## Background
A maker of 40.5 kV metal-clad switchgear needs a hand racking mechanism for its withdrawable vacuum breakers. The mechanism latches into the cubicle and moves the breaker's truck, on its own wheels, between the test and service positions. It leaves the cubicle with the truck. One operator works it with a loose crank, and steps taken in the wrong order can draw an arc.

## Goals
- Move the truck 612 mm, as the cubicle's contacts require, against 3 kN, in at most 120 turns. The truck stays put when the crank is let go.
- No control needs more than 80 N.
- 150 N on the crank against a jammed truck bends nothing for good.
- Interlocks to IEC 62271-200. No racking unless both sides are latched, the earthing switch is barred and the breaker is open. Latches are held within 10 mm of leaving test. The breaker can close only within 5 mm of either end.
- The breaker can be tripped from the front.

## Constraints
- 1,000 a year; works cost 450 euros at most; mass 35 kg at most.
- At most 160 mm high, reaching at most 1,000 mm behind its front face.
- Cubicle: 1,255 mm between walls. Each wall has two 17 mm holes, 63 mm apart, one above the other; latches enter at least 15 mm. A flat 20 x 4 mm bolt, reaching 30 mm or more beyond the right wall's inner face, bars the earthing switch.
- Door: a tongue needing a 52 x 6 mm slot, and a staple.
- Truck: bracket with four M10 holes, 148 x 69 mm, centred 180 mm left of the middle.
- Breaker: a blocking part beside the bracket; an 8 mm hexagon trip rod, 160 mm right of the middle, turned 45 degrees.
- Crank: 200 mm arm, 14 mm square socket, nose 22 to 23 mm outside.
- Indoors, dusty, greased yearly.
- The maker is a sheet-metal and machine shop, with no budget for dies or moulds. One fitter assembles with hand tools.

# The design

## What the crank can do

1. **Load cases.** Racking takes 3 kN. An operator pushing 150 N on the 200 mm crank gives 30 N m. That is about three times the racking torque worked out below, so a jammed truck sees about 9 kN, either way. I size the load path for 9 kN and leave out a clutch. Fresh grease, at a friction of 0.1, would let through up to 30 / (0.0135 x tan(4 + 6 degrees)) = 12,600 N; so far only the flange is sized for that.

## Moving the truck

2. **A single-start screw, Tr30 x 6.** With 80 N at the crank (16 N m), a rack would need a pinion of 16 / 3,000 = 5.3 mm radius, so it would need gearing and a brake. A two-start screw of 12 mm lead halves the turns, but its 8 degree lead angle can run back on a greased thread. Tr20 x 4 needs 153 turns. Tr30 x 6 needs 612 / 6 = 102, and its 4 degree angle holds while friction is above about 0.07. Torque is 3,000 N x 13.5 mm x tan(4 + 9 degrees), about 9 N m, or 10 with the bearings: 50 N at the crank. The thread is left-hand, so that clockwise racks in.

3. **Held at the front only.** A bronze bush sits between two needle thrust bearings in a welded sleeve and flange. The flange is 10 mm thick: 8 mm would hold to about 11 kN by estimate, short of the 12.6 kN with fresh grease. Strength grows with the square of the thickness, so 10 mm holds to about 17 kN. At service about 740 mm of screw is in compression. Its 23 mm root buckles at roughly 52 kN, so I save the cost of a rear bearing.

4. **A brass nut, 68 mm long.** Two C45 tie rods clamp the truck plate to it. The truck's wheels and rails take its torque. The screw lies 166 mm left of the middle to suit the truck's bracket.

5. **Stops that suit the lock.** The truck's gate meets the sleeve at test; the nut meets a collar on the screw's end at service. The screw's square must stand upright at both. A quarter turn is 1.5 mm, so shims from 0.3 to 1.8 mm cover every case.

## Holding on to the cubicle

6. **A folded beam.** The off-centre 9 kN gives 9,000 x 459 x 791 / 1,250 = 2.6 kN m. A solid bar 140 mm high would need to be 18 mm thick and weigh 25 kg, taking the whole to about 46 kg. A 3 mm S355 sheet with a welded 5 mm floor weighs about 10 kg. Its rear edge reaches about 230 MPa before holes are counted. Without the return behind the top it would be near 350, at yield. The back stays open so that the fitter can reach in. A hole's rim sees about three times the stress around it, which grows with the distance from the neutral axis, 15 mm behind the face. The rear oil hole therefore lies 28 mm back, over the front end of the bush, where its rim sees about 220 MPa; at 42 mm it would see 460 and yield. The top has no key hole over the left guide stud: its rim would see 340 MPa, and 470 with fresh grease.

7. **Four 16 mm latch pins.** They stand 25 mm out and draw in 27 mm. The nearer pair shares 5.7 kN, or 14 MPa in shear. Each handle moves a slide with two pins; its two springs give 20 N at home and 58 N drawn.

8. **Level at test.** Unlatched, the beam hangs on the truck. Two pilot pins, 400 mm apart on the gate, enter lugs in the return and hold the beam's ends within about 1 mm. The latch pins' 2 mm chamfers forgive 2.5 mm.

## Making the wrong order impossible

9. **One sliding bar sets the order.** Moving it 75 mm right pushes the earthing bolt 40 mm out and a blade into the door's staple. To move, its cams must lift two tappets 6 mm into notches in the latch slides, and the notches line up only when the latches are within 2 mm of home. The tappets then lock the latches. The door's tongue also enters only when the right slide is home.

10. **The screw lock.** A sprung plate grips the screw's 14 mm square. Its thumb pin cannot go down until the bar has moved 73 mm. Pressed 14 mm, the plate frees the square and brings a 24 mm hole in line for the crank's nose. The lowered pin bars the bar's return.

11. **The breaker interlock.** Pressing the plate turns a 16 mm square shaft 35 degrees. A lever on the truck slides along the shaft and meets the breaker's blocking part, so a closed breaker stops the plate. Between the ends, a square hole in the gate keeps the shaft turned. It can turn back only at a waist: 1 mm of free length and 0.9 mm of its cone give 1.9 mm.

12. **A pawl for service.** There the plate rises and would free the bar. A sprung pawl, held clear by the gate at test, drops into the bar's notch and allows 4 mm of movement.

13. **The trip knob.** It turns a sprung spindle with a hexagon socket for the trip rod. Two horns stop it 45 degrees apart.

## Making a thousand a year without dies

- **Laser and brake:** beam, slides, spring seats, earthing bar and pawl. Beam holes close to the bends are drilled after bending.
- **Laser, then weld in a jig:** floor, end and backing plates, flange, cage, gate and levers. Threads in the flange, backing plate and front lever are cut after welding. The truck plate is only laser cut.
- **Locking plate and its pins:** 16MnCr5, welded first, then case-hardened as one.
- **Turned from bar:** screw, sleeve, pins, collars, tie rods, studs, knob and acetal bezel.
- **Sawn stock:** the nut and guide blocks are then milled; the interlock shaft is turned at its journal and waists.
- **Handles:** 10 mm rod, bent and chromed.
- **Springs:** coiled, plated and baked.
- **Bought:** bush, needle bearings, locknut, shims, clips, spring pins and screws.

## Putting it together from behind

1. Weld and plate the beam.
2. Fit the spring seats, then the earthing bar with its grip, studs and friction springs. A bent key turns the left stud's screw from behind.
3. Fit the slides, guide blocks with tappets and pawl, latch springs, pins and handles.
4. Fit the bezel, spindle and knob.
5. Press the bush into the sleeve and bolt the flange on.
6. Build the screw, nut, stop collar, truck plate, cage and interlock shaft as one unit; push it in from behind.
7. Fit the shaft clip, front bearing and locknut.
8. Fit the lock spring's anchor nuts, the locking plate and its collar.
9. Grease it, try every interlock, and change a shim where the lock does not go home.

## Check against the brief

| Target | Verdict |
|---|---|
| 612 mm in 120 turns | Turns met: 102. Travel is 612 mm as drawn, but the shims can make it 610.6 to 613.6 mm; the buyer has yet to say whether the contacts allow that |
| Truck stays put | To be tested greased; it holds while friction exceeds 0.07 |
| 80 N on any control | To be tested. Estimates: crank 50 N, latch handle 70 N, locking plate 35 N, earthing bar 32 N, knob 15 N at its rim for its own spring. What the breaker's trip rod adds has to be asked of the buyer |
| 150 N against a jam | Missed in the beam. The main sections hold at 9 kN, and the flange to about 17 kN by estimate. At the 12.6 kN with fresh grease, plain bending takes the beam's rear edge to 230 x 12.6 / 9 = 320 MPa, 9% under yield. The rim of the floor's tapped hole under the left guide stud sees about 340 MPa at 9 kN, near yield, and 470 at 12.6 kN, well over it. Before release the beam, with its twisting and its holes, and the rest of the load path have to be worked out at 12.6 kN, and a thicker floor or a stronger sheet chosen; this is not yet in the model that follows. To be tested |
| Latches 15 mm in | Met: 18 mm, with all the side play at one end and the slide drawn back as far as its tappet allows |
| Earthing bolt 30 mm beyond the wall's inner face | Met: 31 mm with that play and the bar back against its pawl |
| Latches held within 10 mm of test | Estimated at 3 mm for the pawl; to be tested |
| Breaker closes within 5 mm of the ends | Met by the sizes: 1.9 mm at test, and 3.5 mm at service with both shims at their thickest |
| Trip from the front | To be tested with a breaker; the knob gives the 45 degrees |
| No racking unless latched, earthing barred, breaker open | Met for the first two: the screw is freed only after 73 mm of the bar's travel. Breaker: to be tested |
| IEC 62271-200 | Missed while nothing shows the truck's position; the rest to be tested |
| Cubicle, door, truck, breaker and crank interfaces | Sizes met: 1,250 mm beam between 1,255 mm walls, 16 mm pins 63 mm apart, 52 x 6 mm door slot, truck slots at 148 x 69 mm centred 180 mm left, 8 mm hexagon socket 160 mm right, 14 mm square, 24 mm hole for the nose. Fit to be tested in a cubicle |
| Dusty, greased yearly | To be tested |
| No dies or moulds | Met |
| One fitter, hand tools | Not shown; to be tried on a first unit, above all pressing in the bush |
| 160 mm high, 1,000 mm back | Met: 144 mm over the bonding screw, 885 mm |
| 35 kg | Met: 31 kg |
| 450 euros | Not costed; material, shop time and bought parts have to be added up for 1,000 a year before release. Folded sheet, stock bar, a standard thread, bought bearings and the lack of a rear bearing serve it |

I accept one other weak spot. Shims are picked for each unit, which costs fitter's time. Nothing is sealed, so thread and slides depend on grease. That stays open: if they bind in dust within a year's greasing, the nut needs wipers and the slides need covers. 
There is no position indicator, which I do not accept: with the door shut, a truck at service could be taken for one at test. Before release a pointer driven by the truck must show its position at the front. How it brings 612 mm of travel down to a scale on the beam's face, and shows an end only when the truck is there, has to be worked out; it is not yet in the model that follows.

design.py (build123d, millimetres) builds the pieces and their assembly, and ends with product, the parts list, where each made piece names the folder of its shop programs. Its other words: bodies: what moves as one, the first standing still; joins: how the copies of a body hold; joints: a tree, each at 0 in the pose drawn; flexible: thin and springy; stops: copies that meet at the end of a range; loops: pins that close a linkage; couples: gears, screws, belts and cables; followers: pushed along until they touch; springs: their two ends; order: each copy with the way it comes from, and how far; show: about six seconds of the product at work; stands: false if it is held, hung or bolted down; mounted: what a wall, door or bench holds; along: threaded on before the wire is fixed; part_of: the larger machine; carries: the load of its use; yearly: how many are made in a year; spec: the ratings, loads, sizes and flows of such a product; turn: leaves its place by turning; lead: screwed in along its way; tools: tool points with their payload. Part 1 of 2:

FILE: design.py
"""Hand racking mechanism for a 40.5 kV breaker truck, latched, locked and at the test position."""
from math import asin, atan, degrees, dist, radians, tan

from build123d import *


SHEET, PLATE, HEAVY, THICK = 3, 5, 6, 8  # bends in S235 have an inside radius of one thickness
LOOSE_PLAY, CUT_PLAY, CLOSE_PLAY, TURNED_PLAY = 0.5, 0.3, 0.2, 0.05
EDGE, LEAD_IN = 1, 0.8  # chamfers on turned ends and on fits
CLEAR = {4: 4.5, 5: 5.5, 6: 6.6, 8: 9, 10: 11}  # ISO 273 clearance holes

# Beam: its face lies on y = 0
BEAM_L, BEAM_H, BEAM_D, BEAM_R = 1250, 140, 55, 6
LIP_L, LIP_D = 1168, 22
RETURN_Z, RETURN_END_Z = 110, 122  # lower edge of the stiffening return behind the top, in the middle and at the ends
RETURN_TAPER_XS = (400, 540)  # the return tapers as the bending moment falls
BACKING_W, BACKING_HOLE, BACKING_NOTCH_XS, BACKING_NOTCH_Z, BACKING_RELIEF_X = 124, 54, (-15, 28), -35, -48
END_X = BEAM_L / 2 - HEAVY
TOP_HOLE_X, TOP_HOLE_Y, TOP_HOLE_D = 451, 37, 8
OIL_YS, OIL_D = (14, 28), 5  # near the beam's neutral axis
BOND_X, BOND_Y = 396, 22  # M5 screw for the bonding lead
DOOR_X, DOOR_Z, DOOR_L, DOOR_W = 475, 98, 52, 6  # slot for the tongue of the cubicle door

# Folding handles
HANDLE_X, HANDLE_Z, HANDLE_SPAN, HANDLE_REACH, HANDLE_D, HANDLE_R = 360, 43, 104, 42, 10, 15
HANDLE_XS = (HANDLE_X - HANDLE_SPAN / 2, HANDLE_X + HANDLE_SPAN / 2)
HANDLE_FOLDS = {1: 110, -1: 0}
POST_D, POST_L, POST_PIN = 12, 31, 25
FORK_W, TONGUE_L, TONGUE_TAIL, HEEL_L, HEEL_DROP, HINGE_D, POST_THREAD = 5, 9, 5, 8.5, 2, 3, (9, 12)

# Latches: 16 mm pins for 17 mm holes in the cubicle walls
PIN_OUT, LATCH_TRAVEL = 25, 27
HANDLE_SLOT_L, HANDLE_SLOT_W = 145, 13
HANDLE_SLOT_X = HANDLE_XS[0] - POST_D / 2 - LATCH_TRAVEL + HANDLE_SLOT_L / 2
PIN_Y, PIN_ZS, PIN_D, PIN_CHAMFER = 40, (46, 109), 16, 2
PIN_L, STEM_D, STEM_L, PIN_FLOAT, PIN_SOCKET, PIN_TOMMY_D, PIN_TOMMY_AT = 85, 12, 51, 0.6, 8.1, 3, 38
SEAT_SCREW_X, SEAT_SCREW_ZS = 587, (21, 115)
SEAT_X = BEAM_L / 2 + PIN_OUT - PIN_L
SEAT_L, SEAT_BACK, SEAT_ZS = 36, 51, (11, 125)
SLIDE_Y = SHEET + CUT_PLAY
HINGE_Y = SLIDE_Y - POST_PIN
FOLD_LIMIT = 90 + degrees(asin((-HINGE_Y - HANDLE_D / 2) / HANDLE_REACH))
SLIDE_ZS, SLIDE_RAMP_XS, TAIL_XS, TAIL_ZS = (34, 121), (400, 435), (243, 301), (41, 86)
GUIDE_X, GUIDE_SCREW_ZS = 250, (30, 97)
GUIDE_XS, GUIDE_YS, GUIDE_ZS = (242, 272), (SHEET, 33), (22, 109)
TAP_DEPTH, TAP_DRILL_DEPTH = 15, 20  # blind threads
PITCH = {4: 0.7, 5: 0.8, 6: 1, 8: 1.25, 10: 1.5}
TAP_DRILL = {4: 3.3, 5: 4.2, 6: 5, 8: 6.8, 10: 8.5}

# Latch interlock: to move, the earthing bar must lift a tappet into the notch of each slide
TAPPET_X, TAPPET_Y, TAPPET_Z, TAPPET_D, TAPPET_L, TAPPET_CHAMFER = 263.5, 10.5, 15, 12, 25, 1.5
NOTCH_XS, NOTCH_Z = (256.5, 268, 277), 47  # square flank, top and foot of the sloping flank
CAM_XS, CAM_Z, CAM_DIP, CAM_RAMP = (-85, 20), 21, 14, 14

# Lead screw: DIN 103 Tr30 x 6, left-handed so that clockwise racks in
AXIS_X, AXIS_Z = -166, 84
SCREW_D, SCREW_FRONT, SCREW_REACH, TOMMY_D, TOMMY_Y = 30, -16, 885, 6, 148
STROKE, LEAD = 612, 6  # 102 whole turns
ROOT_D, NUT_BORE, NUT_ROOT_D, ROOT_W, FLANK, THREAD_CHAMFER = 23, 24, 31, 2, 15, 4
RELIEF_YS, RELIEF_D = (160, 170), 22.5
SQUARE, SQUARE_D, SQUARE_END = 14, 18, 4  # takes a crank with a 14 mm square socket, its nose 22 to 23 outside
JOURNAL_D, LOCKNUT_D, LOCKNUT_H, LOCKNUT_PITCH = 20, 32, 10, 1
JOURNAL_FIT = JOURNAL_D - 0.03  # f7
THRUST_D, RACE_H, NEEDLES_H = 35, 2.75, 2  # ISO 3031 needle thrust bearing between two hardened washers
THRUST_H = 2 * RACE_H + NEEDLES_H
BUSH_D, BUSH_L, WEB_L, BUSH_LIP, BUSH_LIP_D = 26, 20, 25, 3, 22  # ISO 2795 bush, pressed to a lip in an H7 seat
WEB_Y = SQUARE_END + LOCKNUT_H + THRUST_H
BUSH_Y = WEB_Y + BUSH_LIP
THRUST_YS = (WEB_Y - THRUST_H, WEB_Y + WEB_L)
SHIM_T = 1  # DIN 988, picked from 0.3 to 1.8 for each end stop so that the square stands upright there
SHOULDER_Y = THRUST_YS[1] + THRUST_H + SHIM_T
SLEEVE_D, SLEEVE_SPIGOT, SLEEVE_BORE, SLEEVE_END, SLEEVE_HOLE = 50, 46, 40, 58, 60  # the bore admits the locknut's socket
FLANGE_W, FLANGE_T, FLANGE_ABOVE, FLANGE_BELOW = 98, 10, 45, 59
FLANGE_SCREWS = [(x, z) for z in (33, -33) for x in (36, -36)]
FLANGE_NOTCH_XS, FLANGE_NOTCH_Z = (-12, 26), -36
COLLAR_D, COLLAR_H, COLLAR_BORE, COLLAR_SCREW_XS, COLLAR_SINK = 80, 12, 33, (-33.5, 33.5), 9
KEYWAY_W, KEYWAY_TOP = 10, 28

# Truck bracket
CAGE_W, CAGE_SIDE_L = 100, 90
NUT_W, NUT_H, NUT_L, NUT_R = 92, 54, 68, 4
RECESS_W, RECESS_L, RECESS_H, RECESS_R = 30, 22, 1.5, 4
SCREW_HOLE, TRUCK_HOLE_RISE = 32, 15
CAGE_Y = SLEEVE_END + THICK
CAGE_BACK_Y = CAGE_Y + CAGE_SIDE_L
TRUCK_Y = CAGE_BACK_Y + THICK
NUT_Y = TRUCK_Y + THICK
TRUCK_XS, TRUCK_ZS = (-104, 72), (-76, 42)
# ISO 4762 M10 x 35 screws and nuts hold the plate to a bracket of the truck, 10 thick at most
TRUCK_SLOTS, TRUCK_SLOT_L = [(x, z) for x in (-88, 60) for z in (7, -62)], 14
TIE_XS, TIE_RISE, TIE_D = (-30, 30), 14, 14
TIE_Y, TIE_L, TIE_SHANK, TIE_THREAD, TIE_HOLE = 60, 178, 10, 20, 10.2
TIE_KEY, TIE_PILOT, TIE_PILOT_L = 8, 8.2, 12
TIE_LOCK_Y, TIE_LOCK_SINK = 214, 8
STOP_Y = NUT_Y + NUT_L + STROKE
STOP_L, STOP_RIM_D, STOP_RIM_L, STOP_BORE_L, STOP_SINK_D, STOP_SINK_L = SCREW_REACH - STOP_Y, 35, 6, 15, 17, 10.5
THREAD_END, SCREW_END = STOP_Y - 2 * SHIM_T, STOP_Y + STOP_BORE_L - SHIM_T

# Screw lock and breaker interlock
LOCK_W, LOCK_BELOW = 56, 64
LOCK_ABOVE, LOCK_TRAVEL, CRANK_HOLE = 31, 14, 24
LOCK_Y = -FLANGE_T - CUT_PLAY
DOWEL_D, DOWEL_HOLE, DOWEL_SLOT, DOWEL_CHAMFER = 6, 6.1, 7, 0.6
THUMB_AT, THUMB_L, THUMB_PAD_D, THUMB_PAD_L = (12, -57), 31, 12, 20
SHAFT_W, SHAFT_DROP, SHAFT_END = 16, 48, 868
SHAFT_Z = AXIS_Z - SHAFT_DROP
SHAFT_JOURNAL, SHAFT_FRONT = 12, -4
LEVER_Y, LEVER_ARM, LEVER_BOSS, LEVER_W, SPRING_ARM, SPRING_ARM_W, LEVER_PIN_L = 18, 22, 32, 15, 20.5, 10, 41
LEVER_PIN_AT = (LEVER_ARM, LOCK_TRAVEL / 2 - SHAFT_DROP)
LEVER_TILT = degrees(atan(LOCK_TRAVEL / 2 / LEVER_ARM))
HOOK_AT = Vector(0, -SPRING_ARM).rotate(Axis.Z, LEVER_TILT)
ANCHOR_X, ANCHOR_Z = -73, 29
HOOK_Y, HOOK_HEAD_Y, HOOK_NUT_Y = 34, 43, 41
HUB_D, HUB_BODY, HUB_NOSE, HUB_L, HUB_PILOT = 30, 36, 13, 28, 17  # the lever swings behind the truck's nuts
CIRCLIP_GROOVE, CIRCLIP_SLOT, CIRCLIP_T, CIRCLIP_Z = 28.6, 1.6, 1.5, -10  # DIN 471 30 x 1.5
TRUCK_LEVER_PATH, TRUCK_LEVER_W, TRUCK_LEVER_BOSS = [(0, 0), (48, 4), (67, 16), (67, 21)], 20, 40

# Position gate: the square shaft can turn back only where a waist lies in the gate, within 2 of either stop
GATE_SQUARE, GATE_BOSS = 17.3, 40
WAIST_D, WAIST_L, WAIST_RISE = 15.5, 10, 4
WAIST_YS = (SLEEVE_END + THICK / 2, SLEEVE_END + THICK / 2 + STROKE)
WAIST_RUN = WAIST_L / 2 + WAIST_RISE
WAIST = [(WAIST_D / 2 + WAIST_RISE, -WAIST_RUN), (WAIST_D / 2, -WAIST_L / 2), (WAIST_D / 2, WAIST_L / 2), (WAIST_D / 2 + WAIST_RISE, WAIST_RUN)]

# At test, two pilot pins on the gate enter lugs of the return and hold the unlatched beam level
PILOT_XS, PILOT_RISE, PILOT_Y, PILOT_D, PILOT_L, PILOT_TIP, PILOT_TAPER, PILOT_HOLE = (-200, 200), 15, 38, 12, 32, 6, 10, 12.1
PILOT_LAND, LUG_W, LUG_SLOT = 12, 32, 16
PILOTS = [(AXIS_X + x, AXIS_Z + PILOT_RISE) for x in PILOT_XS]

# Earthing slide
EARTH_TRAVEL = 75
GRIP_X, GRIP_Z, GRIP_D, GRIP_L = 481, 27, 10, 92
GRIP_NECK, GRIP_SWELL_AT, GRIP_SWELL, GRIP_TIP = 42, 54, 13, 9
BLADE_L, BLADE_W, BLADE_GAP = 150, 20, 11
BAR_T, BAR_END, BAR_BACK, TAB_Y, TAB_Z = 4, 500, 50, 12, 23
BOLT_OUT, BOLT_YS, BOLT_CHAMFER, BOLT_PLAY = 40, (24, 44), 3, 1  # reaches through the cubicle wall to the earthing switch
BOLT_X = BEAM_L / 2 + BOLT_OUT - EARTH_TRAVEL
FOOT_XS, FOOT_SCREW_X = (-23, -3), -16
NOSE_LAP, GRIP_LAP, GRIP_TAB_Z = 5, 7, 33
NOSE_X = AXIS_X + THUMB_AT[0] + NOSE_LAP
NOSE_XS, GRIP_TAB_XS = (NOSE_X - EARTH_TRAVEL, NOSE_X), (TAPPET_X + CAM_XS[1], GRIP_X + GRIP_LAP)
BAR_XS = (CAM_XS[0] - TAPPET_X, BAR_END)
STUD_XS, STUD_Y = (-213, TOP_HOLE_X), TOP_HOLE_Y  # a key reaches the right screw through the top, the left one from behind
STUD_D, STUD_H, STUD_HEAD, STUD_L = 10, 16, 16, 20

# Blocker: a pawl on the left guide block; its foot is given as it stands when released
BLOCKER_X, PIVOT_Y, PIVOT_Z, BLOCKER_SWING = CLOSE_PLAY - GUIDE_XS[0], 21, 70, 12
PAD_ZS, POCKET_Z, POCKET_D, POCKET_Y = (84, 107), 92, 10.5, 11
BLOCKER_HEAD = [(12, 62), (36, 62), (42, PAD_ZS[0]), (42, PAD_ZS[1]), (30, PAD_ZS[1]), (12, 80)]
BLOCKER_FOOT = [(12, 64), (12, 38), (SHEET, 38), (SHEET, 28), (28, 28), (40, 16), (40, 6), (BAR_BACK, 6), (BAR_BACK, 22), (34, 64)]
CATCH_Y, CATCH_GAP = 38, 4  # the bar's notch is under the pawl before the nose frees the thumb pin
CATCH_XS = (BLOCKER_X - CATCH_GAP - EARTH_TRAVEL, BLOCKER_X + PLATE + CATCH_GAP - EARTH_TRAVEL)

# Trip knob
KNOB_X, KNOB_Z, KNOB_D, KNOB_L, KNOB_GAP, KNOB_CHAMFER = 160, 86, 45, 26, 10, 2.5
MARK_L, MARK_W, MARK_H = 34, 2, 1
KNOB_TURN, KNOB_BORE, KNOB_SOCKET, KNOB_SCREW_AT = 45, 41.5, 16, 13
BEZEL_D, BEZEL_H = 41, 14
NECK_D, NECK_L, NECK_PITCH, NECK_RELIEF, REGISTER_D, REGISTER_L = 20, 16, 1.5, 17.8, 22, 2.5
NECK_START = REGISTER_L + 2 * NECK_PITCH
KNOB_CUP = BEZEL_H + CUT_PLAY - KNOB_GAP
SPINDLE_D, SPINDLE_BODY, SPINDLE_END, KNOB_HOLE, BEZEL_BORE, CLAMP_Y = 10, 18, 78, 10.1, 10.2, 73
ROD_HEX, ROD_DEPTH, ROD_PILOT, ROD_PILOT_L = 8, 11, 8.2, 15  # for the breaker's trip rod, hexagon bar to EN 10278
SPINDLE_FRONT = -(KNOB_GAP + KNOB_CUP + KNOB_SOCKET)
ARM_BOSS, ARM_W, HORN_L, TRIP_ARM, TRIP_ARM_W, TRIP_SPRING_Y, TRIP_HOOK_Y, TRIP_ANCHOR_Y = 30, 12, 36, 22, 13, 43.5, 37, 49
ARM_BACK = BEAM_D + (HEAVY - SHEET) / 2
HORN_RISE = degrees(asin((RETURN_Z - KNOB_Z - ARM_W / 2) / HORN_L))
TRIP_HOOK_AT = Vector(0, -TRIP_ARM).rotate(Axis.Z, KNOB_TURN / 2)

# Standard parts
CAP_HEAD = {5: (8.5, 4), 6: (10, 5), 8: (13, 6), 10: (16, 8)}  # ISO 4762: head and key
HEX_NUT = {5: (8, 4.7), 8: (13, 6.8), 20: (30, 10)}  # across flats, height
FLANGE_NUT = {5: (11.8, 1, 5), 8: (17.9, 1.2, 8)}  # DIN 6923: flange, its edge, height
SHOULDER_D, SHOULDER_L = 8, 10  # ISO 7379
PIVOT_SINK = SHOULDER_L - PLATE - 2 * CLOSE_PLAY
FRICTION_WASHER, TEST_SHIM, SERVICE_SHIM = (20, 10.5, 2), (28, JOURNAL_D, SHIM_T), (16, 10, SHIM_T)  # outside, bore, thickness
SET_SCREW_L = 16
SHAFT_CLIP = (9, 18.5, 1.1, 7.5)  # DIN 6799: bore, outside, height, gap
CIRCLIP = (CIRCLIP_GROOVE, 35.6, CIRCLIP_T, 4.2)
HINGE_PIN = (2.1, 3.3, POST_D, 1)  # ISO 8752, at its free size


def hooked(wire, hook, anchor, anchor_d):
    """The ends of a spring whose eyes lie round an M5 screw and an anchor screw."""
    pull = (anchor - hook).normalized()
    return hook - pull * (5 + wire) / 2, anchor + pull * (anchor_d + wire) / 2


# Springs: wire, outside, active coils, free and fitted length
HOOK = Vector(AXIS_X + HOOK_AT.X, HOOK_Y, SHAFT_Z + HOOK_AT.Y)
ANCHOR = Vector(ANCHOR_X, HOOK_Y, ANCHOR_Z)
TRIP_HOOK = Vector(KNOB_X + TRIP_HOOK_AT.X, TRIP_SPRING_Y, KNOB_Z + TRIP_HOOK_AT.Y)
TRIP_ANCHOR = Vector(sum(GUIDE_XS) / 2, TRIP_SPRING_Y, KNOB_Z - TRIP_ARM)
LOCK_WIRE, KNOB_WIRE = 1.2, 1
LOCK_SPRING_ENDS, KNOB_SPRING_ENDS = hooked(LOCK_WIRE, HOOK, ANCHOR, 8), hooked(KNOB_WIRE, TRIP_HOOK, TRIP_ANCHOR, 5)
LATCH_SPRING = (1.2, 15.6, 10, 62, STEM_L - SHEET)
LOCK_SPRING = (LOCK_WIRE, 12, 30, 56, dist(*LOCK_SPRING_ENDS))
BLOCKER_SPRING = (0.9, 9.5, 13, 58, SLEEVE_END - PLATE - POCKET_Y)
FRICTION_SPRING = (1.4, 14, 3, 18, STUD_H - BAR_T - FRICTION_WASHER[2])
KNOB_SPRING = (KNOB_WIRE, 10, 44, 61, dist(*KNOB_SPRING_ENDS))

SIDES = (1, -1)
UP = (Align.CENTER, Align.CENTER, Align.MIN)
DOWN = (Align.CENTER, Align.CENTER, Align.MAX)


def patch(us, vs, mode=Mode.ADD):
    """A rectangle between two pairs of coordinates."""
    with Locations((sum(us) / 2, sum(vs) / 2)):
        Rectangle(us[1] - us[0], vs[1] - vs[0], mode=mode)


def holes(d, *places):
    with Locations(*places):
        Circle(d / 2, mode=Mode.SUBTRACT)


def slots(length, width, *places, rotation=0):
    with Locations(*places):
        SlotOverall(length, width, rotation=rotation, mode=Mode.SUBTRACT)


def barrel(d, start, end, mode=Mode.ADD):
    """A length of one diameter along z."""
    with Locations((0, 0, start)):
        Cylinder(d / 2, end - start, align=UP, mode=mode)


def blind_thread(d, *mouths, depths=(TAP_DEPTH, TAP_DRILL_DEPTH)):
    with Locations(*mouths):
        barrel(d, -depths[0], 0, Mode.SUBTRACT)
        barrel(TAP_DRILL[d], -depths[1], 0, Mode.SUBTRACT)


def folded(t, *corners, radius=None):
    """The section of bent sheet whose middle line runs through the corners."""
    with BuildSketch() as section:
        with BuildLine():
            FilletPolyline(*corners, radius=(radius or t) + t / 2)
        trace(line_width=t)
    return section.sketch


def thread_grooves(root_d, crest_d, start, turns):
    """The left-hand trapezoidal groove, one solid a turn."""
    mouth = ROOT_W + abs(crest_d - root_d) * tan(radians(FLANK))
    with BuildPart() as groove:
        with BuildLine():
            Helix(LEAD, LEAD, root_d / 2, lefthand=True)
        with BuildSketch(Plane.XZ):
            Polygon((root_d / 2, -ROOT_W / 2), (crest_d / 2, -mouth / 2), (crest_d / 2, mouth / 2), (root_d / 2, ROOT_W / 2), align=None)
        sweep(is_frenet=True)
    return [Pos(0, 0, start + turn * LEAD) * groove.part for turn in range(turns)]


def make_beam():
    back, top = BEAM_D - SHEET / 2, BEAM_H - SHEET / 2
    with BuildPart() as beam:
        with BuildSketch(Plane.YZ):
            add(folded(SHEET, (SHEET / 2, 0), (SHEET / 2, top), (back, top), (back, AXIS_Z), radius=BEAM_R))
        extrude(amount=BEAM_L / 2, both=True)
        with BuildSketch(Plane.XZ.offset(-BEAM_D)) as scrap:
            deep, shallow = RETURN_TAPER_XS
            patch((-BEAM_L, BEAM_L), (0, RETURN_END_Z))
            Polygon((-deep, RETURN_Z), (deep, RETURN_Z), (shallow, RETURN_END_Z), (-shallow, RETURN_END_Z), align=None, mode=Mode.SUBTRACT)
            with Locations(*PILOTS):
                Rectangle(LUG_W, 2 * PILOT_LAND, mode=Mode.SUBTRACT)
            fillet(scrap.vertices().filter_by_position(Axis.Y, AXIS_Z, RETURN_Z + 1), BEAM_R)
            with Locations(PILOTS[0]):
                Circle((PILOT_D + LOOSE_PLAY) / 2)
            with Locations(PILOTS[1]):
                SlotOverall(LUG_SLOT, PILOT_D + LOOSE_PLAY)
        extrude(amount=SHEET, mode=Mode.SUBTRACT)
        with BuildSketch(Plane.XZ):
            Rectangle(LIP_L + CUT_PLAY, 2 * PLATE)
            for side in (1, -1):
                with Locations((side * HANDLE_SLOT_X, HANDLE_Z)):
                    SlotOverall(HANDLE_SLOT_L, HANDLE_SLOT_W)
                with Locations(*[(side * SEAT_SCREW_X, z) for z in SEAT_SCREW_ZS], *[(side * GUIDE_X, z) for z in GUIDE_SCREW_ZS]):
                    Circle(CLEAR[8] / 2)
            with Locations((DOOR_X, DOOR_Z)):
                SlotOverall(DOOR_L, DOOR_W)
            with Locations((GRIP_X + EARTH_TRAVEL / 2, GRIP_Z)):
                SlotCenterToCenter(EARTH_TRAVEL, GRIP_D + 2 * LOOSE_PLAY)
            with Locations((KNOB_X, KNOB_Z)):
                Circle((REGISTER_D + CUT_PLAY) / 2)
            with Locations((ANCHOR_X, ANCHOR_Z)):
                Circle(CLEAR[8] / 2)
            with Locations((AXIS_X, AXIS_Z)):
                Circle(SLEEVE_HOLE / 2)
                with Locations(*FLANGE_SCREWS):
                    Circle(CLEAR[8] / 2)
                with Locations((0, -SHAFT_DROP)):
                    Circle((SHAFT_JOURNAL + CUT_PLAY) / 2)
                with Locations((0, -LOCK_TRAVEL / 2)), Locations(THUMB_AT):
                    SlotCenterToCenter(LOCK_TRAVEL, DOWEL_SLOT, rotation=90)
                with Locations((LEVER_ARM, -SHAFT_DROP)):  # its ends stop the locking plate
                    SlotOverall(LOCK_TRAVEL + DOWEL_D, DOWEL_SLOT, rotation=90)
        extrude(amount=-SHEET, mode=Mode.SUBTRACT)
        with BuildSketch(Plane.XY.offset(BEAM_H)):
            with Locations((TOP_HOLE_X, TOP_HOLE_Y)):
                Circle(TOP_HOLE_D / 2)
            with Locations(*[(AXIS_X, y) for y in OIL_YS]):
                Circle(OIL_D / 2)
            with Locations((BOND_X, BOND_Y)):
                Circle(CLEAR[5] / 2)
        extrude(amount=-SHEET, mode=Mode.SUBTRACT)
    return beam.part


def make_sill():
    """The beam's floor; its lip stands out under the face."""
    with BuildPart() as sill:
        with BuildSketch() as outline:
            patch((-BEAM_L / 2, BEAM_L / 2), (SHEET, BEAM_D))
            patch((-LIP_L / 2, LIP_L / 2), (-LIP_D, SHEET))
            fillet(outline.vertices().group_by(Axis.Y)[0], 2)
            holes(5, *[(x, STUD_Y) for x in STUD_XS])
        extrude(amount=PLATE)
    return sill.part


def make_end_plate():
    with BuildPart() as plate:
        with BuildSketch() as outline:
            patch((SHEET, BEAM_D), (PLATE, BEAM_H - SHEET))
            patch((BEAM_D - SHEET - LOOSE_PLAY, BEAM_D), (RETURN_END_Z - LOOSE_PLAY, BEAM_H), Mode.SUBTRACT)
            chamfer(outline.vertices().group_by(Axis.Y)[-1], PLATE)
            patch((BOLT_YS[0] - BOLT_PLAY, BOLT_YS[1] + BOLT_PLAY), (0, PLATE + BAR_T + BOLT_PLAY), Mode.SUBTRACT)
            holes(PIN_D + CUT_PLAY, *[(PIN_Y, z) for z in PIN_ZS])
        extrude(amount=HEAVY)
    return plate.part


def make_backing_plate():
    """Carries the screw's thrust to the sill and the top of the beam."""
    with BuildPart() as plate:
        with BuildSketch():
            patch((-BACKING_W / 2, BACKING_W / 2), (PLATE - AXIS_Z, BEAM_H - SHEET - BEAM_R - AXIS_Z))
            patch(BACKING_NOTCH_XS, (-AXIS_Z, BACKING_NOTCH_Z), Mode.SUBTRACT)
            patch((-BACKING_W, BACKING_RELIEF_X), (TAIL_ZS[0] - PLATE - AXIS_Z, TAIL_ZS[1] + PLATE - AXIS_Z), Mode.SUBTRACT)  # for the left slide
            holes(BACKING_HOLE, (0, 0))
            holes(8, *FLANGE_SCREWS)
        extrude(amount=THICK)
    return plate.part


def make_right_spring_seat():
    with BuildPart() as seat:
        with BuildSketch(Plane.XY.offset(SEAT_ZS[0])):
            add(folded(SHEET, (SEAT_L, 1.5 * SHEET), (SHEET / 2, 1.5 * SHEET), (SHEET / 2, SEAT_BACK)))
        extrude(amount=SEAT_ZS[1] - SEAT_ZS[0])
        with BuildSketch(Plane.XZ), Locations(*[(SEAT_SCREW_X - SEAT_X, z) for z in SEAT_SCREW_ZS]):
            Circle(CLEAR[8] / 2)
        extrude(amount=-2 * SHEET, mode=Mode.SUBTRACT)
        with BuildSketch(Plane.YZ), Locations(*[(PIN_Y, z) for z in PIN_ZS]):
            Circle((STEM_D + CUT_PLAY) / 2)
        extrude(amount=SHEET, mode=Mode.SUBTRACT)
    return seat.part


def make_left_spring_seat():
    return mirror(make_right_spring_seat(), Plane.YZ)


def make_right_slide():
    """Joins a handle to two latch pins. Its notch admits the tappet only when the pins are right out."""
    with BuildPart() as slide:
        middle, flange = SLIDE_Y + PLATE / 2, SEAT_X - PLATE / 2
        with BuildSketch():
            add(folded(PLATE, (TAIL_XS[0], middle), (flange, middle), (flange, SEAT_BACK)))
        extrude(amount=BEAM_H)
        with BuildSketch(Plane.XZ):
            patch(TAIL_XS, TAIL_ZS)
            Polygon((TAIL_XS[1], SLIDE_ZS[0]), (SEAT_X, SLIDE_ZS[0]), (SEAT_X, SLIDE_ZS[1]), (SLIDE_RAMP_XS[1], SLIDE_ZS[1]),
                    (SLIDE_RAMP_XS[0], TAIL_ZS[1]), (TAIL_XS[1], TAIL_ZS[1]), align=None)
            patch((SLIDE_RAMP_XS[1], SEAT_X), (0, GRIP_TAB_Z + SHEET), Mode.SUBTRACT)
            square, crest, foot = NOTCH_XS
            Polygon((square, TAIL_ZS[0]), (foot, TAIL_ZS[0]), (crest, NOTCH_Z), (square, NOTCH_Z), align=None, mode=Mode.SUBTRACT)
            holes(CLEAR[6], *[(x, HANDLE_Z) for x in HANDLE_XS])
            slots(DOOR_L, DOOR_W, (DOOR_X, DOOR_Z))
        extrude(amount=-BEAM_D, mode=Mode.INTERSECT)
        with BuildSketch(Plane.YZ.offset(SEAT_X)), Locations(*[(PIN_Y, z) for z in PIN_ZS]):
            Circle(CLEAR[SHOULDER_D] / 2)
        extrude(amount=-PLATE, mode=Mode.SUBTRACT)
    return slide.part


def make_left_slide():
    return mirror(make_right_slide(), Plane.YZ)


def guide_block():
    """Bridges a slide's tail and guides the tappet under it."""
    with BuildPart() as block:
        with BuildSketch(Plane.YZ.offset(GUIDE_XS[0])):
            patch(GUIDE_YS, GUIDE_ZS)
            patch((0, SLIDE_Y + PLATE + CUT_PLAY), (TAIL_ZS[0] - CUT_PLAY, TAIL_ZS[1] + CUT_PLAY), Mode.SUBTRACT)
        extrude(amount=GUIDE_XS[1] - GUIDE_XS[0])
        blind_thread(8, *[forward(GUIDE_X, SHEET, z) for z in GUIDE_SCREW_ZS])
        with Locations((TAPPET_X, TAPPET_Y)):
            barrel(TAPPET_D + CLOSE_PLAY, 0, NOTCH_Z, Mode.SUBTRACT)
    return block.part


def make_right_guide_block():
    body = guide_block()
    with BuildPart() as block:
        add(body)
        blind_thread(5, rearward(TRIP_ANCHOR.X, GUIDE_YS[1], TRIP_ANCHOR.Z))
    return block.part


def make_left_guide_block():
    body = mirror(guide_block(), Plane.YZ)
    with BuildPart() as block:
        add(body)
        with Locations(PIVOT_SEAT):
            barrel(PIN_SOCKET, 0, PIVOT_SINK, Mode.SUBTRACT)
        blind_thread(6, PIVOT_SEAT)
        with Locations(rearward(-TAPPET_X, 0, POCKET_Z)):
            barrel(POCKET_D, POCKET_Y, GUIDE_YS[1], Mode.SUBTRACT)
    return block.part


def make_tappet():
    """The earthing bar's ramp lifts it; the sloping flank of the slide's notch presses it down."""
    with BuildPart() as tappet:
        barrel(TAPPET_D, 0, TAPPET_L)
        chamfer(tappet.edges().filter_by(GeomType.CIRCLE), TAPPET_CHAMFER)
    return tappet.part


def make_latch_pin():
    """Floats in the slide on a shoulder screw, so that the slide's bend cannot bind it."""
    with BuildPart() as pin:
        barrel(STEM_D, PIN_FLOAT, STEM_L)
        barrel(PIN_D, STEM_L, PIN_L)
        chamfer(pin.edges().sort_by(Axis.Z)[-1], PIN_CHAMFER)
        barrel(PIN_SOCKET, 0, SHOULDER_L - PLATE, Mode.SUBTRACT)
        blind_thread(6, Location((0, 0, SHOULDER_L - PLATE), (180, 0, 0)))
        with Locations(forward(0, 0, PIN_TOMMY_AT)):  # a bar holds the pin here while its screw is tightened
            Hole(PIN_TOMMY_D / 2)
    return pin.part


def make_handle():
    """Folds up on two tight spring pins; standing out, its heels rest on the floors of the forks."""
    with BuildPart() as handle:
        half = HANDLE_SPAN / 2
        with BuildLine(Plane.XZ):
            FilletPolyline((-half, -HEEL_L), (-half, HANDLE_REACH), (half, HANDLE_REACH), (half, -HEEL_L), radius=HANDLE_R)
        with BuildSketch(Plane.XY.offset(-HEEL_L)), Locations((-half, 0)):
            Circle(HANDLE_D / 2)
        sweep()
        with BuildSketch(Plane.XY.offset(-HEEL_L)), GridLocations(HANDLE_SPAN, 0, 2, 1):
            Rectangle(POST_D, POST_D)
            Rectangle(FORK_W - CUT_PLAY, POST_D, mode=Mode.SUBTRACT)
        extrude(amount=HEEL_L + TONGUE_L, mode=Mode.SUBTRACT)
        with BuildSketch(Plane.YZ):
            patch((-HEEL_DROP, HANDLE_D), (-HEEL_L, -TONGUE_TAIL))
            Circle(HINGE_D / 2)
        extrude(amount=HANDLE_SPAN, both=True, mode=Mode.SUBTRACT)
    return handle.part


def make_handle_post():
    with BuildPart() as post:
        barrel(POST_D, 0, POST_L)
        chamfer(post.edges().sort_by(Axis.Z)[-1], EDGE)
        with Locations((0, 0, POST_PIN - HEEL_L)):
            Box(FORK_W, 2 * POST_D, POST_L, align=UP, mode=Mode.SUBTRACT)
        with Locations(outward(1, 0, 0, POST_PIN)):
            Hole(HINGE_D / 2)
        blind_thread(6, Rot(180, 0, 0), depths=POST_THREAD)
    return post.part


def make_flange():
    with BuildPart() as flange:
        with BuildSketch() as outline:
            patch((-FLANGE_W / 2, FLANGE_W / 2), (-FLANGE_BELOW, FLANGE_ABOVE))
            patch(FLANGE_NOTCH_XS, (-FLANGE_BELOW, FLANGE_NOTCH_Z), Mode.SUBTRACT)
            fillet(outline.vertices(), 3)
            holes(SLEEVE_SPIGOT + CLOSE_PLAY, (0, 0))
            holes(CLEAR[8], *FLANGE_SCREWS)
            holes(4, *[(x, 0) for x in COLLAR_SCREW_XS])
        extrude(amount=FLANGE_T)
    return flange.part


def make_sleeve():
    """Holds the bush between two thrust bearings; its rear end stops the truck at test."""
    with BuildPart() as sleeve:
        barrel(SLEEVE_SPIGOT, -FLANGE_T, 0)
        barrel(SLEEVE_D, 0, SLEEVE_END)
        barrel(SLEEVE_BORE, -FLANGE_T, WEB_Y, Mode.SUBTRACT)
        barrel(BUSH_LIP_D, WEB_Y, BUSH_Y, Mode.SUBTRACT)
        barrel(SLEEVE_BORE, WEB_Y + WEB_L, SLEEVE_END, Mode.SUBTRACT)
        with Locations((0, 0, WEB_Y + WEB_L)):
            CounterSinkHole(BUSH_D / 2, BUSH_D / 2 + LEAD_IN, WEB_L - BUSH_LIP, 90)
        with BuildSketch(Plane.XZ), Locations(*[(0, y) for y in OIL_YS]):
            Circle(OIL_D / 2)
        extrude(amount=SLEEVE_D, mode=Mode.SUBTRACT)
    return sleeve.part


def make_collar():
    """Guards the crank's opening; the locking plate slides in the channel in its back."""
    with BuildPart() as collar:
        barrel(COLLAR_D, 0, COLLAR_H)
        barrel(COLLAR_BORE, 0, COLLAR_H, Mode.SUBTRACT)
        chamfer(collar.edges().group_by(Axis.Z)[-1], EDGE)
        with BuildSketch(), Locations((0, KEYWAY_TOP / 2)):
            SlotOverall(KEYWAY_TOP, KEYWAY_W, rotation=90)
        extrude(amount=COLLAR_H, mode=Mode.SUBTRACT)
        Box(LOCK_W + 2 * CUT_PLAY, COLLAR_D, PLATE + 2 * CUT_PLAY, align=UP, mode=Mode.SUBTRACT)
        with Locations(*[(x, 0, COLLAR_H) for x in COLLAR_SCREW_XS]):
            CounterSinkHole(CLEAR[4] / 2, COLLAR_SINK / 2, counter_sink_angle=90)
    return collar.part


def make_locking_plate():
    """Its notch grips the screw's square; pressed down, its round opening admits the crank."""
    with BuildPart() as plate:
        with BuildSketch() as outline:
            patch((-LOCK_W / 2, LOCK_W / 2), (-LOCK_BELOW, LOCK_ABOVE))
            fillet(outline.vertices(), 2)
            RectangleRounded(SQUARE + 2 * LOOSE_PLAY, SQUARE_D, 1, mode=Mode.SUBTRACT)
            holes(CRANK_HOLE, (0, LOCK_TRAVEL))
            holes(DOWEL_HOLE, THUMB_AT, LEVER_PIN_AT)
        extrude(amount=PLATE)
    return plate.part


def make_lever_pin():
    with BuildPart() as pin:
        barrel(DOWEL_D, 0, LEVER_PIN_L)
        chamfer(pin.edges().filter_by(GeomType.CIRCLE), DOWEL_CHAMFER)
    return pin.part


def make_thumb_pin():
    with BuildPart() as pin:
        barrel(THUMB_PAD_D, -THUMB_PAD_L, 0)
        barrel(DOWEL_D, 0, THUMB_L)
        chamfer(pin.edges().sort_by(Axis.Z)[0], EDGE)
        chamfer(pin.edges().sort_by(Axis.Z)[-1], DOWEL_CHAMFER)
    return pin.part


def make_lead_screw():
    with BuildPart() as screw:
        barrel(SCREW_D, SHOULDER_Y, RELIEF_YS[0])
        barrel(RELIEF_D, *RELIEF_YS)
        barrel(SCREW_D, RELIEF_YS[1], THREAD_END)
        chamfer(screw.edges().sort_by(Axis.Z)[-1], THREAD_CHAMFER)
        barrel(JOURNAL_FIT, SQUARE_END, SCREW_END)
        ends = screw.edges().sort_by(Axis.Z)
        chamfer([ends[0], ends[-1]], LEAD_IN)
        with BuildSketch(Plane.XY.offset(SCREW_FRONT)):
            Circle(SQUARE_D / 2)
            Rectangle(SQUARE, SQUARE, mode=Mode.INTERSECT)
        extrude(amount=SQUARE_END - SCREW_FRONT)
        with Locations(forward(0, 0, TOMMY_Y)):  # a bar holds the screw here while its locknut is set
            Hole(TOMMY_D / 2)
        blind_thread(10, (0, 0, SCREW_END))
        add(thread_grooves(ROOT_D, NUT_ROOT_D, NUT_Y - LEAD, (STOP_Y - NUT_Y) // LEAD + 2), mode=Mode.SUBTRACT)
    return screw.part


def make_stop_collar():
    """Its rim meets the nut's face, outside the thread, at the service position."""
    with BuildPart() as collar:
        barrel(STOP_RIM_D, 0, STOP_RIM_L)
        barrel(SCREW_D, 0, STOP_L)
        chamfer(collar.edges().sort_by(Axis.Z)[-1], EDGE)
        barrel(JOURNAL_D, 0, STOP_BORE_L, Mode.SUBTRACT)
        with Locations((0, 0, STOP_L)):
            CounterBoreHole(CLEAR[10] / 2, STOP_SINK_D / 2, STOP_SINK_L)
    return collar.part


def make_drive_nut():
    with BuildPart() as nut:
        with BuildSketch():
            RectangleRounded(NUT_W, NUT_H, NUT_R)
            holes(NUT_BORE, (0, 0))
        extrude(amount=NUT_L)
        chamfer(nut.edges().filter_by(GeomType.CIRCLE).group_by(SortBy.RADIUS)[-1], THREAD_CHAMFER)
        with BuildSketch(Plane.XZ.offset(NUT_H / 2)), Locations((0, NUT_L)):
            RectangleRounded(RECESS_W, 2 * RECESS_L, RECESS_R)
        extrude(amount=-RECESS_H, mode=Mode.SUBTRACT)
        with Locations(*[(x, -TIE_RISE) for x in TIE_XS]):
            barrel(TIE_HOLE, 0, NUT_L - TIE_THREAD, Mode.SUBTRACT)
            barrel(TIE_SHANK, 0, NUT_L, Mode.SUBTRACT)
        with Locations(*[forward(x, -NUT_H / 2, TIE_LOCK_Y - NUT_Y) for x in TIE_XS]):
            CounterSinkHole(5 / 2, TIE_LOCK_SINK / 2, NUT_H / 2 - TIE_RISE, 90)
        add(thread_grooves(NUT_ROOT_D, ROOT_D, -LEAD / 2, NUT_L // LEAD + 2), mode=Mode.SUBTRACT)
    return nut.part


def make_cage_side():
    with BuildPart() as side:
        Box(CAGE_SIDE_L, NUT_H, THICK, align=UP)
    return side.part


def make_cage_back():
    with BuildPart() as back:
        with BuildSketch():
            Rectangle(CAGE_W, NUT_H)
            holes(SCREW_HOLE, (0, 0))
            holes(TIE_SHANK + CUT_PLAY, *[(x, TIE_RISE) for x in TIE_XS])
        extrude(amount=THICK)
    return back.part


def make_gate():
    """The cage's front. Between test and service it keeps the square shaft turned, so that the breaker cannot close."""
    with BuildPart() as gate:
        with BuildSketch() as outline:
            reach = PILOT_XS[1] + PILOT_LAND
            arm = [(GATE_BOSS / 2, -SHAFT_DROP - GATE_BOSS / 2), (CAGE_W, -NUT_H / 2), (reach, PILOT_RISE - PILOT_LAND), (reach, NUT_H / 2)]
            Polygon(*arm, *[(-x, z) for x, z in arm[::-1]], align=None)
            fillet(outline.vertices(), 4)
            holes(SCREW_HOLE, (0, 0))
            holes(TIE_D + LOOSE_PLAY, *[(x, TIE_RISE) for x in TIE_XS])
            holes(PILOT_HOLE, *[(x, PILOT_RISE) for x in PILOT_XS])
            with Locations((0, -SHAFT_DROP)):
                Rectangle(GATE_SQUARE, GATE_SQUARE, rotation=-2 * LEVER_TILT, mode=Mode.SUBTRACT)
        extrude(amount=THICK)
    return gate.part


def make_pilot_pin():
    with BuildPart() as pin:
        Cone(PILOT_TIP / 2, PILOT_D / 2, PILOT_TAPER, align=UP)
        barrel(PILOT_D, PILOT_TAPER, PILOT_L)
    return pin.part


def make_truck_plate():
    with BuildPart() as plate:
        with BuildSketch() as outline:
            patch(TRUCK_XS, TRUCK_ZS)
            fillet(outline.vertices(), 4)
            slots(SCREW_HOLE + TRUCK_HOLE_RISE, SCREW_HOLE, (0, TRUCK_HOLE_RISE / 2), rotation=90)
            holes(TIE_SHANK + CUT_PLAY, *[(x, TIE_RISE) for x in TIE_XS])
            holes(HUB_D + CUT_PLAY, (0, -SHAFT_DROP))
            slots(TRUCK_SLOT_L, CLEAR[10], *TRUCK_SLOTS, rotation=90)
        extrude(amount=THICK)
    return plate.part


def make_tie_rod():
    """Its shoulder clamps the cage's back and the plate to the nut."""
    with BuildPart() as rod:
        barrel(TIE_D, 0, CAGE_BACK_Y - TIE_Y)
        barrel(TIE_SHANK, 0, TIE_L)
        ends = rod.edges().sort_by(Axis.Z)
        chamfer([ends[0], ends[-1]], EDGE)
        barrel(TIE_PILOT, 0, TIE_PILOT_L, Mode.SUBTRACT)
        with BuildSketch():
            RegularPolygon(TIE_KEY / 2, 6, major_radius=False)
        extrude(amount=TIE_KEY, mode=Mode.SUBTRACT)
    return rod.part


def make_interlock_shaft():
    with BuildPart() as shaft:
        groove, _, clip, _ = SHAFT_CLIP
        with Locations((0, 0, SHEET)):
            Box(SHAFT_W, SHAFT_W, SHAFT_END - SHEET, align=UP)
        barrel(SHAFT_JOURNAL, -LOOSE_PLAY, SHEET)
        barrel(groove, SHAFT_FRONT, 0)
        barrel(SHAFT_JOURNAL, SHAFT_FRONT, -LOOSE_PLAY - clip - TURNED_PLAY)
        chamfer(shaft.edges().sort_by(Axis.Z)[0], LEAD_IN)
        with BuildSketch(Plane.XZ), Locations(*[(0, y) for y in (*WAIST_YS, SHAFT_END + WAIST_L / 2)]):  # the last is a lead-in
            Polygon(*WAIST, align=None)
        revolve(axis=Axis.Z, mode=Mode.SUBTRACT)
    return shaft.part


def make_front_lever():
    with BuildPart() as lever:
        with BuildSketch():
            Circle(LEVER_BOSS / 2)
            with Locations(Rot(0, 0, LEVER_TILT)):
                SlotCenterPoint((LEVER_ARM / 2 + 1, 0), (0, 0), LEVER_W)
                SlotCenterPoint((0, -SPRING_ARM / 2), (0, 0), SPRING_ARM_W)
                slots(DOWEL_D + 4, DOWEL_D + CLOSE_PLAY, (LEVER_ARM, 0))
            Rectangle(SHAFT_W + CLOSE_PLAY, SHAFT_W + CLOSE_PLAY, mode=Mode.SUBTRACT)
            holes(5, HOOK_AT)
        extrude(amount=PLATE)
    return lever.part


def make_lever_hub():
    """Turns in the truck plate and slides along the square shaft."""
    with BuildPart() as hub:
        barrel(HUB_D, -HUB_NOSE, CIRCLIP_Z + CIRCLIP_T - CIRCLIP_SLOT)
        barrel(CIRCLIP_GROOVE, -HUB_NOSE, 0)
        barrel(HUB_D, CIRCLIP_Z + CIRCLIP_T, HUB_L + PLATE)
        barrel(HUB_BODY, 0, HUB_L)
        Hole(HUB_PILOT / 2)
        Box(SHAFT_W + CUT_PLAY, SHAFT_W + CUT_PLAY, 4 * HUB_L, mode=Mode.SUBTRACT)
    return hub.part


def make_truck_lever():
    """A closed breaker bars its swing; swung, it bars the breaker from closing."""
    with BuildPart() as lever:
        with BuildSketch():
            Circle(TRUCK_LEVER_BOSS / 2)
            for start, end in zip(TRUCK_LEVER_PATH, TRUCK_LEVER_PATH[1:]):
                SlotCenterPoint((Vector(start) + end) / 2, end, TRUCK_LEVER_W)
            holes(HUB_D + CLOSE_PLAY, (0, 0))
        extrude(amount=PLATE)
    return lever.part


def make_blocker():
    """The gate holds it clear at test; when the truck leaves, its toe drops into the earthing bar's notch."""
    with BuildPart() as blocker:
        with BuildSketch(Plane.YZ.offset(BLOCKER_X)):
            Polygon(*BLOCKER_HEAD, align=None)
            with Locations(Location((PIVOT_Y, PIVOT_Z), BLOCKER_SWING) * Pos(-PIVOT_Y, -PIVOT_Z)):
                Polygon(*BLOCKER_FOOT, align=None)
            holes(SHOULDER_D + CUT_PLAY, (PIVOT_Y, PIVOT_Z))
        extrude(amount=PLATE)
        with BuildSketch(Plane.XY.offset(PAD_ZS[0])):
            middle, pad = BLOCKER_X + PLATE / 2, SLEEVE_END - PLATE / 2
            add(folded(PLATE, (middle, GUIDE_YS[1]), (middle, pad), (-GUIDE_XS[1], pad)))
        extrude(amount=PAD_ZS[1] - PAD_ZS[0])
    return blocker.part


def make_guide_stud():
    with BuildPart() as stud:
        barrel(STUD_D, 0, STUD_H)
        barrel(STUD_HEAD, STUD_H, STUD_L)
        Hole(CLEAR[5] / 2)
    return stud.part


def make_earthing_bar():
    """Its nose lies under the thumb pin until its cams have locked both latches and its bolt is right out."""
    with BuildPart() as bar:
        with BuildSketch(Plane.YZ.offset(BAR_XS[0])):
            add(folded(BAR_T, (BAR_BACK, PLATE + BAR_T / 2), (TAB_Y + BAR_T / 2, PLATE + BAR_T / 2), (TAB_Y + BAR_T / 2, GRIP_TAB_Z)))
        extrude(amount=BAR_XS[1] - BAR_XS[0])
        with BuildSketch(Plane.XZ.offset(-TAB_Y)):
            patch(BAR_XS, (0, GRIP_TAB_Z))
            patch(NOSE_XS, (0, TAB_Z), Mode.SUBTRACT)
            patch(GRIP_TAB_XS, (0, GRIP_TAB_Z), Mode.SUBTRACT)
            with Locations(*[(side * TAPPET_X, 0) for side in SIDES]):
                patch(CAM_XS, (0, CAM_Z), Mode.SUBTRACT)
                Polygon((-CAM_DIP / 2 - CAM_RAMP, CAM_Z), (-CAM_DIP / 2, TAPPET_Z), (CAM_DIP / 2, TAPPET_Z), (CAM_DIP / 2, CAM_Z), align=None)
            with Locations((GRIP_X, GRIP_Z), (GRIP_X + FOOT_SCREW_X, GRIP_Z)):
                Circle(CLEAR[5] / 2)
        extrude(amount=-2 * BAR_T, mode=Mode.SUBTRACT)
        with BuildSketch(Plane.XY.offset(PLATE)) as bolt:
            patch((BAR_END, BOLT_X), BOLT_YS)
            chamfer(bolt.vertices().group_by(Axis.X)[-1], BOLT_CHAMFER)
        extrude(amount=BAR_T)
        with BuildSketch(Plane.XY.offset(PLATE)):
            patch(CATCH_XS, (CATCH_Y, BAR_BACK))
            with Locations(*[(x - EARTH_TRAVEL / 2, STUD_Y) for x in STUD_XS]):
                SlotOverall(EARTH_TRAVEL + STUD_D, STUD_D + CUT_PLAY)
        extrude(amount=BAR_T, mode=Mode.SUBTRACT)
    return bar.part


def make_grip():
    with BuildPart() as grip:
        with BuildSketch(Plane.XZ):
            Polygon((0, 0), (GRIP_D / 2, 0), (GRIP_D / 2, GRIP_NECK), (GRIP_SWELL / 2, GRIP_SWELL_AT),
                    (GRIP_TIP / 2, GRIP_L - EDGE), (GRIP_TIP / 2 - EDGE, GRIP_L), (0, GRIP_L), align=None)
        revolve(axis=Axis.Z)
        blind_thread(5, Rot(180, 0, 0))
    return grip.part


def make_grip_foot():
    """Takes the second screw that keeps grip and blade from turning."""
    with BuildPart() as foot:
        with BuildSketch():
            patch(FOOT_XS, (-GRIP_D / 2, GRIP_D / 2))
            holes(GRIP_D, (0, 0))
            holes(5, (FOOT_SCREW_X, 0))
        extrude(amount=HEAVY)
    return foot.part


def make_blade():
    """Slid to the right, it enters a staple on the shut door, which then cannot be opened away from test."""
    with BuildPart() as blade:
        with BuildSketch():
            RectangleRounded(BLADE_L, BLADE_W, 2)
        extrude(amount=PLATE)
    return blade.part


def make_bezel():
    """The trip spindle's bearing; its register centres it in the beam."""
    with BuildPart() as bezel:
        barrel(BEZEL_D, 0, BEZEL_H)
        barrel(REGISTER_D, -REGISTER_L, 0)
        barrel(NECK_RELIEF, -NECK_START, 0)
        barrel(NECK_D, -NECK_L, -NECK_START)
        chamfer(bezel.edges().sort_by(Axis.Z)[0], EDGE)
        Hole(BEZEL_BORE / 2)
    return bezel.part


def make_knob():
    with BuildPart() as knob:
        barrel(KNOB_D, 0, KNOB_L)
        chamfer(knob.edges().sort_by(Axis.Z)[-1], KNOB_CHAMFER)
        barrel(KNOB_BORE, 0, KNOB_CUP, Mode.SUBTRACT)
        barrel(KNOB_HOLE, 0, KNOB_CUP + KNOB_SOCKET, Mode.SUBTRACT)
        with BuildSketch(Plane.XY.offset(KNOB_L)):
            SlotOverall(MARK_L, MARK_W)
        extrude(amount=-MARK_H, mode=Mode.SUBTRACT)
        with Locations(forward(0, 0, KNOB_SCREW_AT)):
            barrel(5, 0, KNOB_D, Mode.SUBTRACT)
    return knob.part


def make_trip_spindle():
    """Turns the breaker's hexagon trip rod, along which the breaker's trip lever slides over the whole stroke."""
    with BuildPart() as spindle:
        barrel(SPINDLE_D, SPINDLE_FRONT, NECK_L)
        barrel(SPINDLE_BODY, NECK_L, SPINDLE_END)
        chamfer(spindle.edges().sort_by(Axis.Z)[0], LEAD_IN)
        barrel(ROD_PILOT, SPINDLE_END - ROD_PILOT_L, SPINDLE_END, Mode.SUBTRACT)
        with BuildSketch(Plane.XY.offset(SPINDLE_END)):
            RegularPolygon(ROD_HEX / 2, 6, major_radius=False)
        extrude(amount=-ROD_DEPTH, mode=Mode.SUBTRACT)
        with Locations(forward(0, 0, CLAMP_Y)):
            barrel(5, 0, SPINDLE_BODY, Mode.SUBTRACT)
    return spindle.part


def make_trip_arm():
    """One horn meets the beam's return at rest, the other when tripped; the third arm takes the spring."""
    with BuildPart() as arm:
        with BuildSketch():
            Circle(ARM_BOSS / 2)
            with Locations(Rot(0, 0, HORN_RISE), Rot(0, 0, 180 - HORN_RISE + KNOB_TURN)):
                SlotCenterPoint((HORN_L / 2, 0), (0, 0), ARM_W)
            SlotCenterPoint(TRIP_HOOK_AT / 2, (0, 0), TRIP_ARM_W)
            holes(SPINDLE_BODY + CLOSE_PLAY, (0, 0))
            holes(5, TRIP_HOOK_AT)
        extrude(amount=HEAVY)
    return arm.part


def make_ring(outside, bore, height):
    with BuildPart() as ring:
        barrel(outside, 0, height)
        barrel(bore, 0, height, Mode.SUBTRACT)
    return ring.part


def make_spring(wire, outside, coils, free, fitted):  # the coils' envelope
    return make_ring(outside, outside - 2 * wire, fitted)


def make_hooked_spring(wire, outside, coils, free, fitted):
    eye = (outside - wire) / 2
    with BuildPart() as spring:
        add(make_spring(wire, outside, coils, free, fitted))
        with Locations(forward(0, 0, eye), forward(0, 0, fitted - eye)):
            Hole(outside / 2 - wire - TURNED_PLAY)
    return spring.part


def make_cap_screw(d, length):
    head, key = CAP_HEAD[d]
    with BuildPart() as screw:
        barrel(d, -length, 0)
        barrel(head, 0, d)
        chamfer(screw.edges().sort_by(Axis.Z)[-1], d / 12)
        with BuildSketch(Plane.XY.offset(d)):
            RegularPolygon(key / 2, 6, major_radius=False)
        extrude(amount=-0.55 * d, mode=Mode.SUBTRACT)
    return screw.part


def make_anchor_screw():
    with BuildPart() as screw:
        with BuildSketch():
            RegularPolygon(HEX_NUT[8][0] / 2, 6, major_radius=False)
        extrude(amount=5.3)
        barrel(8, -55, 0)
    return screw.part


def make_collar_screw():
    with BuildPart() as screw:
        barrel(4, -16, 0)
        Cone(4 / 2, COLLAR_SINK / 2, (COLLAR_SINK - 4) / 2, align=DOWN)
        with BuildSketch():
            RegularPolygon(2.5 / 2, 6, major_radius=False)
        extrude(amount=-1.8, mode=Mode.SUBTRACT)
    return screw.part


def make_set_screw(length):
    with BuildPart() as screw:
        barrel(5, -length, 0)
        with BuildSketch():
            RegularPolygon(2.5 / 2, 6, major_radius=False)
        extrude(amount=-0.39 * length, mode=Mode.SUBTRACT)
    return screw.part

def make_shoulder_screw():
    with BuildPart() as screw:
        barrel(6, -11, -2.6)
        barrel(4.6, -2.6, 0)
        barrel(SHOULDER_D, 0, SHOULDER_L)
        barrel(13, SHOULDER_L, SHOULDER_L + 5.5)
        with BuildSketch(screw.faces().sort_by(Axis.Z)[-1]):
            RegularPolygon(4 / 2, 6, major_radius=False)
        extrude(amount=-3.3, mode=Mode.SUBTRACT)
    return screw.part


def make_bonding_screw():
    with BuildPart() as screw:
        barrel(5, -10, 0)
        barrel(9.5, 0, 3.7)
        fillet(screw.edges().sort_by(Axis.Z)[-1], 2)
        with BuildSketch(Plane.XY.offset(3.7)):
            Rectangle(4.5, 1)
            Rectangle(1, 4.5)
        extrude(amount=-2.2, mode=Mode.SUBTRACT)
    return screw.part


def make_hex_nut(d):
    flats, height = HEX_NUT[d]
    with BuildPart() as nut:
        with BuildSketch():
            RegularPolygon(flats / 2, 6, major_radius=False)
            holes(d, (0, 0))
        extrude(amount=height)
    return nut.part


def make_flange_nut(d):
    flange, edge, height = FLANGE_NUT[d]
    with BuildPart() as nut:
        with BuildSketch():
            RegularPolygon(HEX_NUT[d][0] / 2, 6, major_radius=False)
        extrude(amount=height)
        barrel(flange, 0, edge)
        Hole(d / 2)
    return nut.part


def make_locknut():
    with BuildPart() as nut:
        with BuildSketch():
            Circle(LOCKNUT_D / 2)
            holes(JOURNAL_D, (0, 0))
            with PolarLocations(LOCKNUT_D / 2, 4):
                Rectangle(4, 4, mode=Mode.SUBTRACT)
        extrude(amount=LOCKNUT_H)
    return nut.part


def make_split_ring(bore, outside, height, gap):
    """A retaining ring or a slotted spring pin."""
    with BuildPart() as ring:
        with BuildSketch():
            Circle(outside / 2)
            holes(bore, (0, 0))
            patch((0, outside), (-gap / 2, gap / 2), Mode.SUBTRACT)
        extrude(amount=height)
    return ring.part


def forward(x, y, z):
    """A piece's z points at the operator, its y up."""
    return Location((x, y, z), (90, 0, 0))


def rearward(x, y, z):
    return Location((x, y, z), (-90, 0, 0))


def outward(side, x, y, z):
    """A piece's z points at the right (1) or left (-1) end of the beam."""
    return Location((side * x, y, z), (0, side * 90, 0))


def inward(side, x, y, z):
    return outward(-side, -x, y, z)


def stretched(start, end):
    pull = (end - start).normalized()
    return Plane(start, x_dir=pull.rotate(Axis.Y, 90), z_dir=pull).location


PINS = [(side, z) for side in SIDES for z in PIN_ZS]
SEAT_SCREWS = [(side * SEAT_SCREW_X, z) for side in SIDES for z in SEAT_SCREW_ZS]
SOCKET_SCREWS = [(AXIS_X + x, AXIS_Z + z) for x, z in FLANGE_SCREWS]
PIVOT_SEAT = inward(-1, GUIDE_XS[0] + PIVOT_SINK, PIVOT_Y, PIVOT_Z)

if __name__ == "__main__":
    end_plate, pin, handle, post = make_end_plate(), make_latch_pin(), make_handle(), make_handle_post()
    stud, tie_rod, latch_spring = make_guide_stud(), make_tie_rod(), make_spring(*LATCH_SPRING)
    tappet, cage_side, pilot = make_tappet(), make_cage_side(), make_pilot_pin()
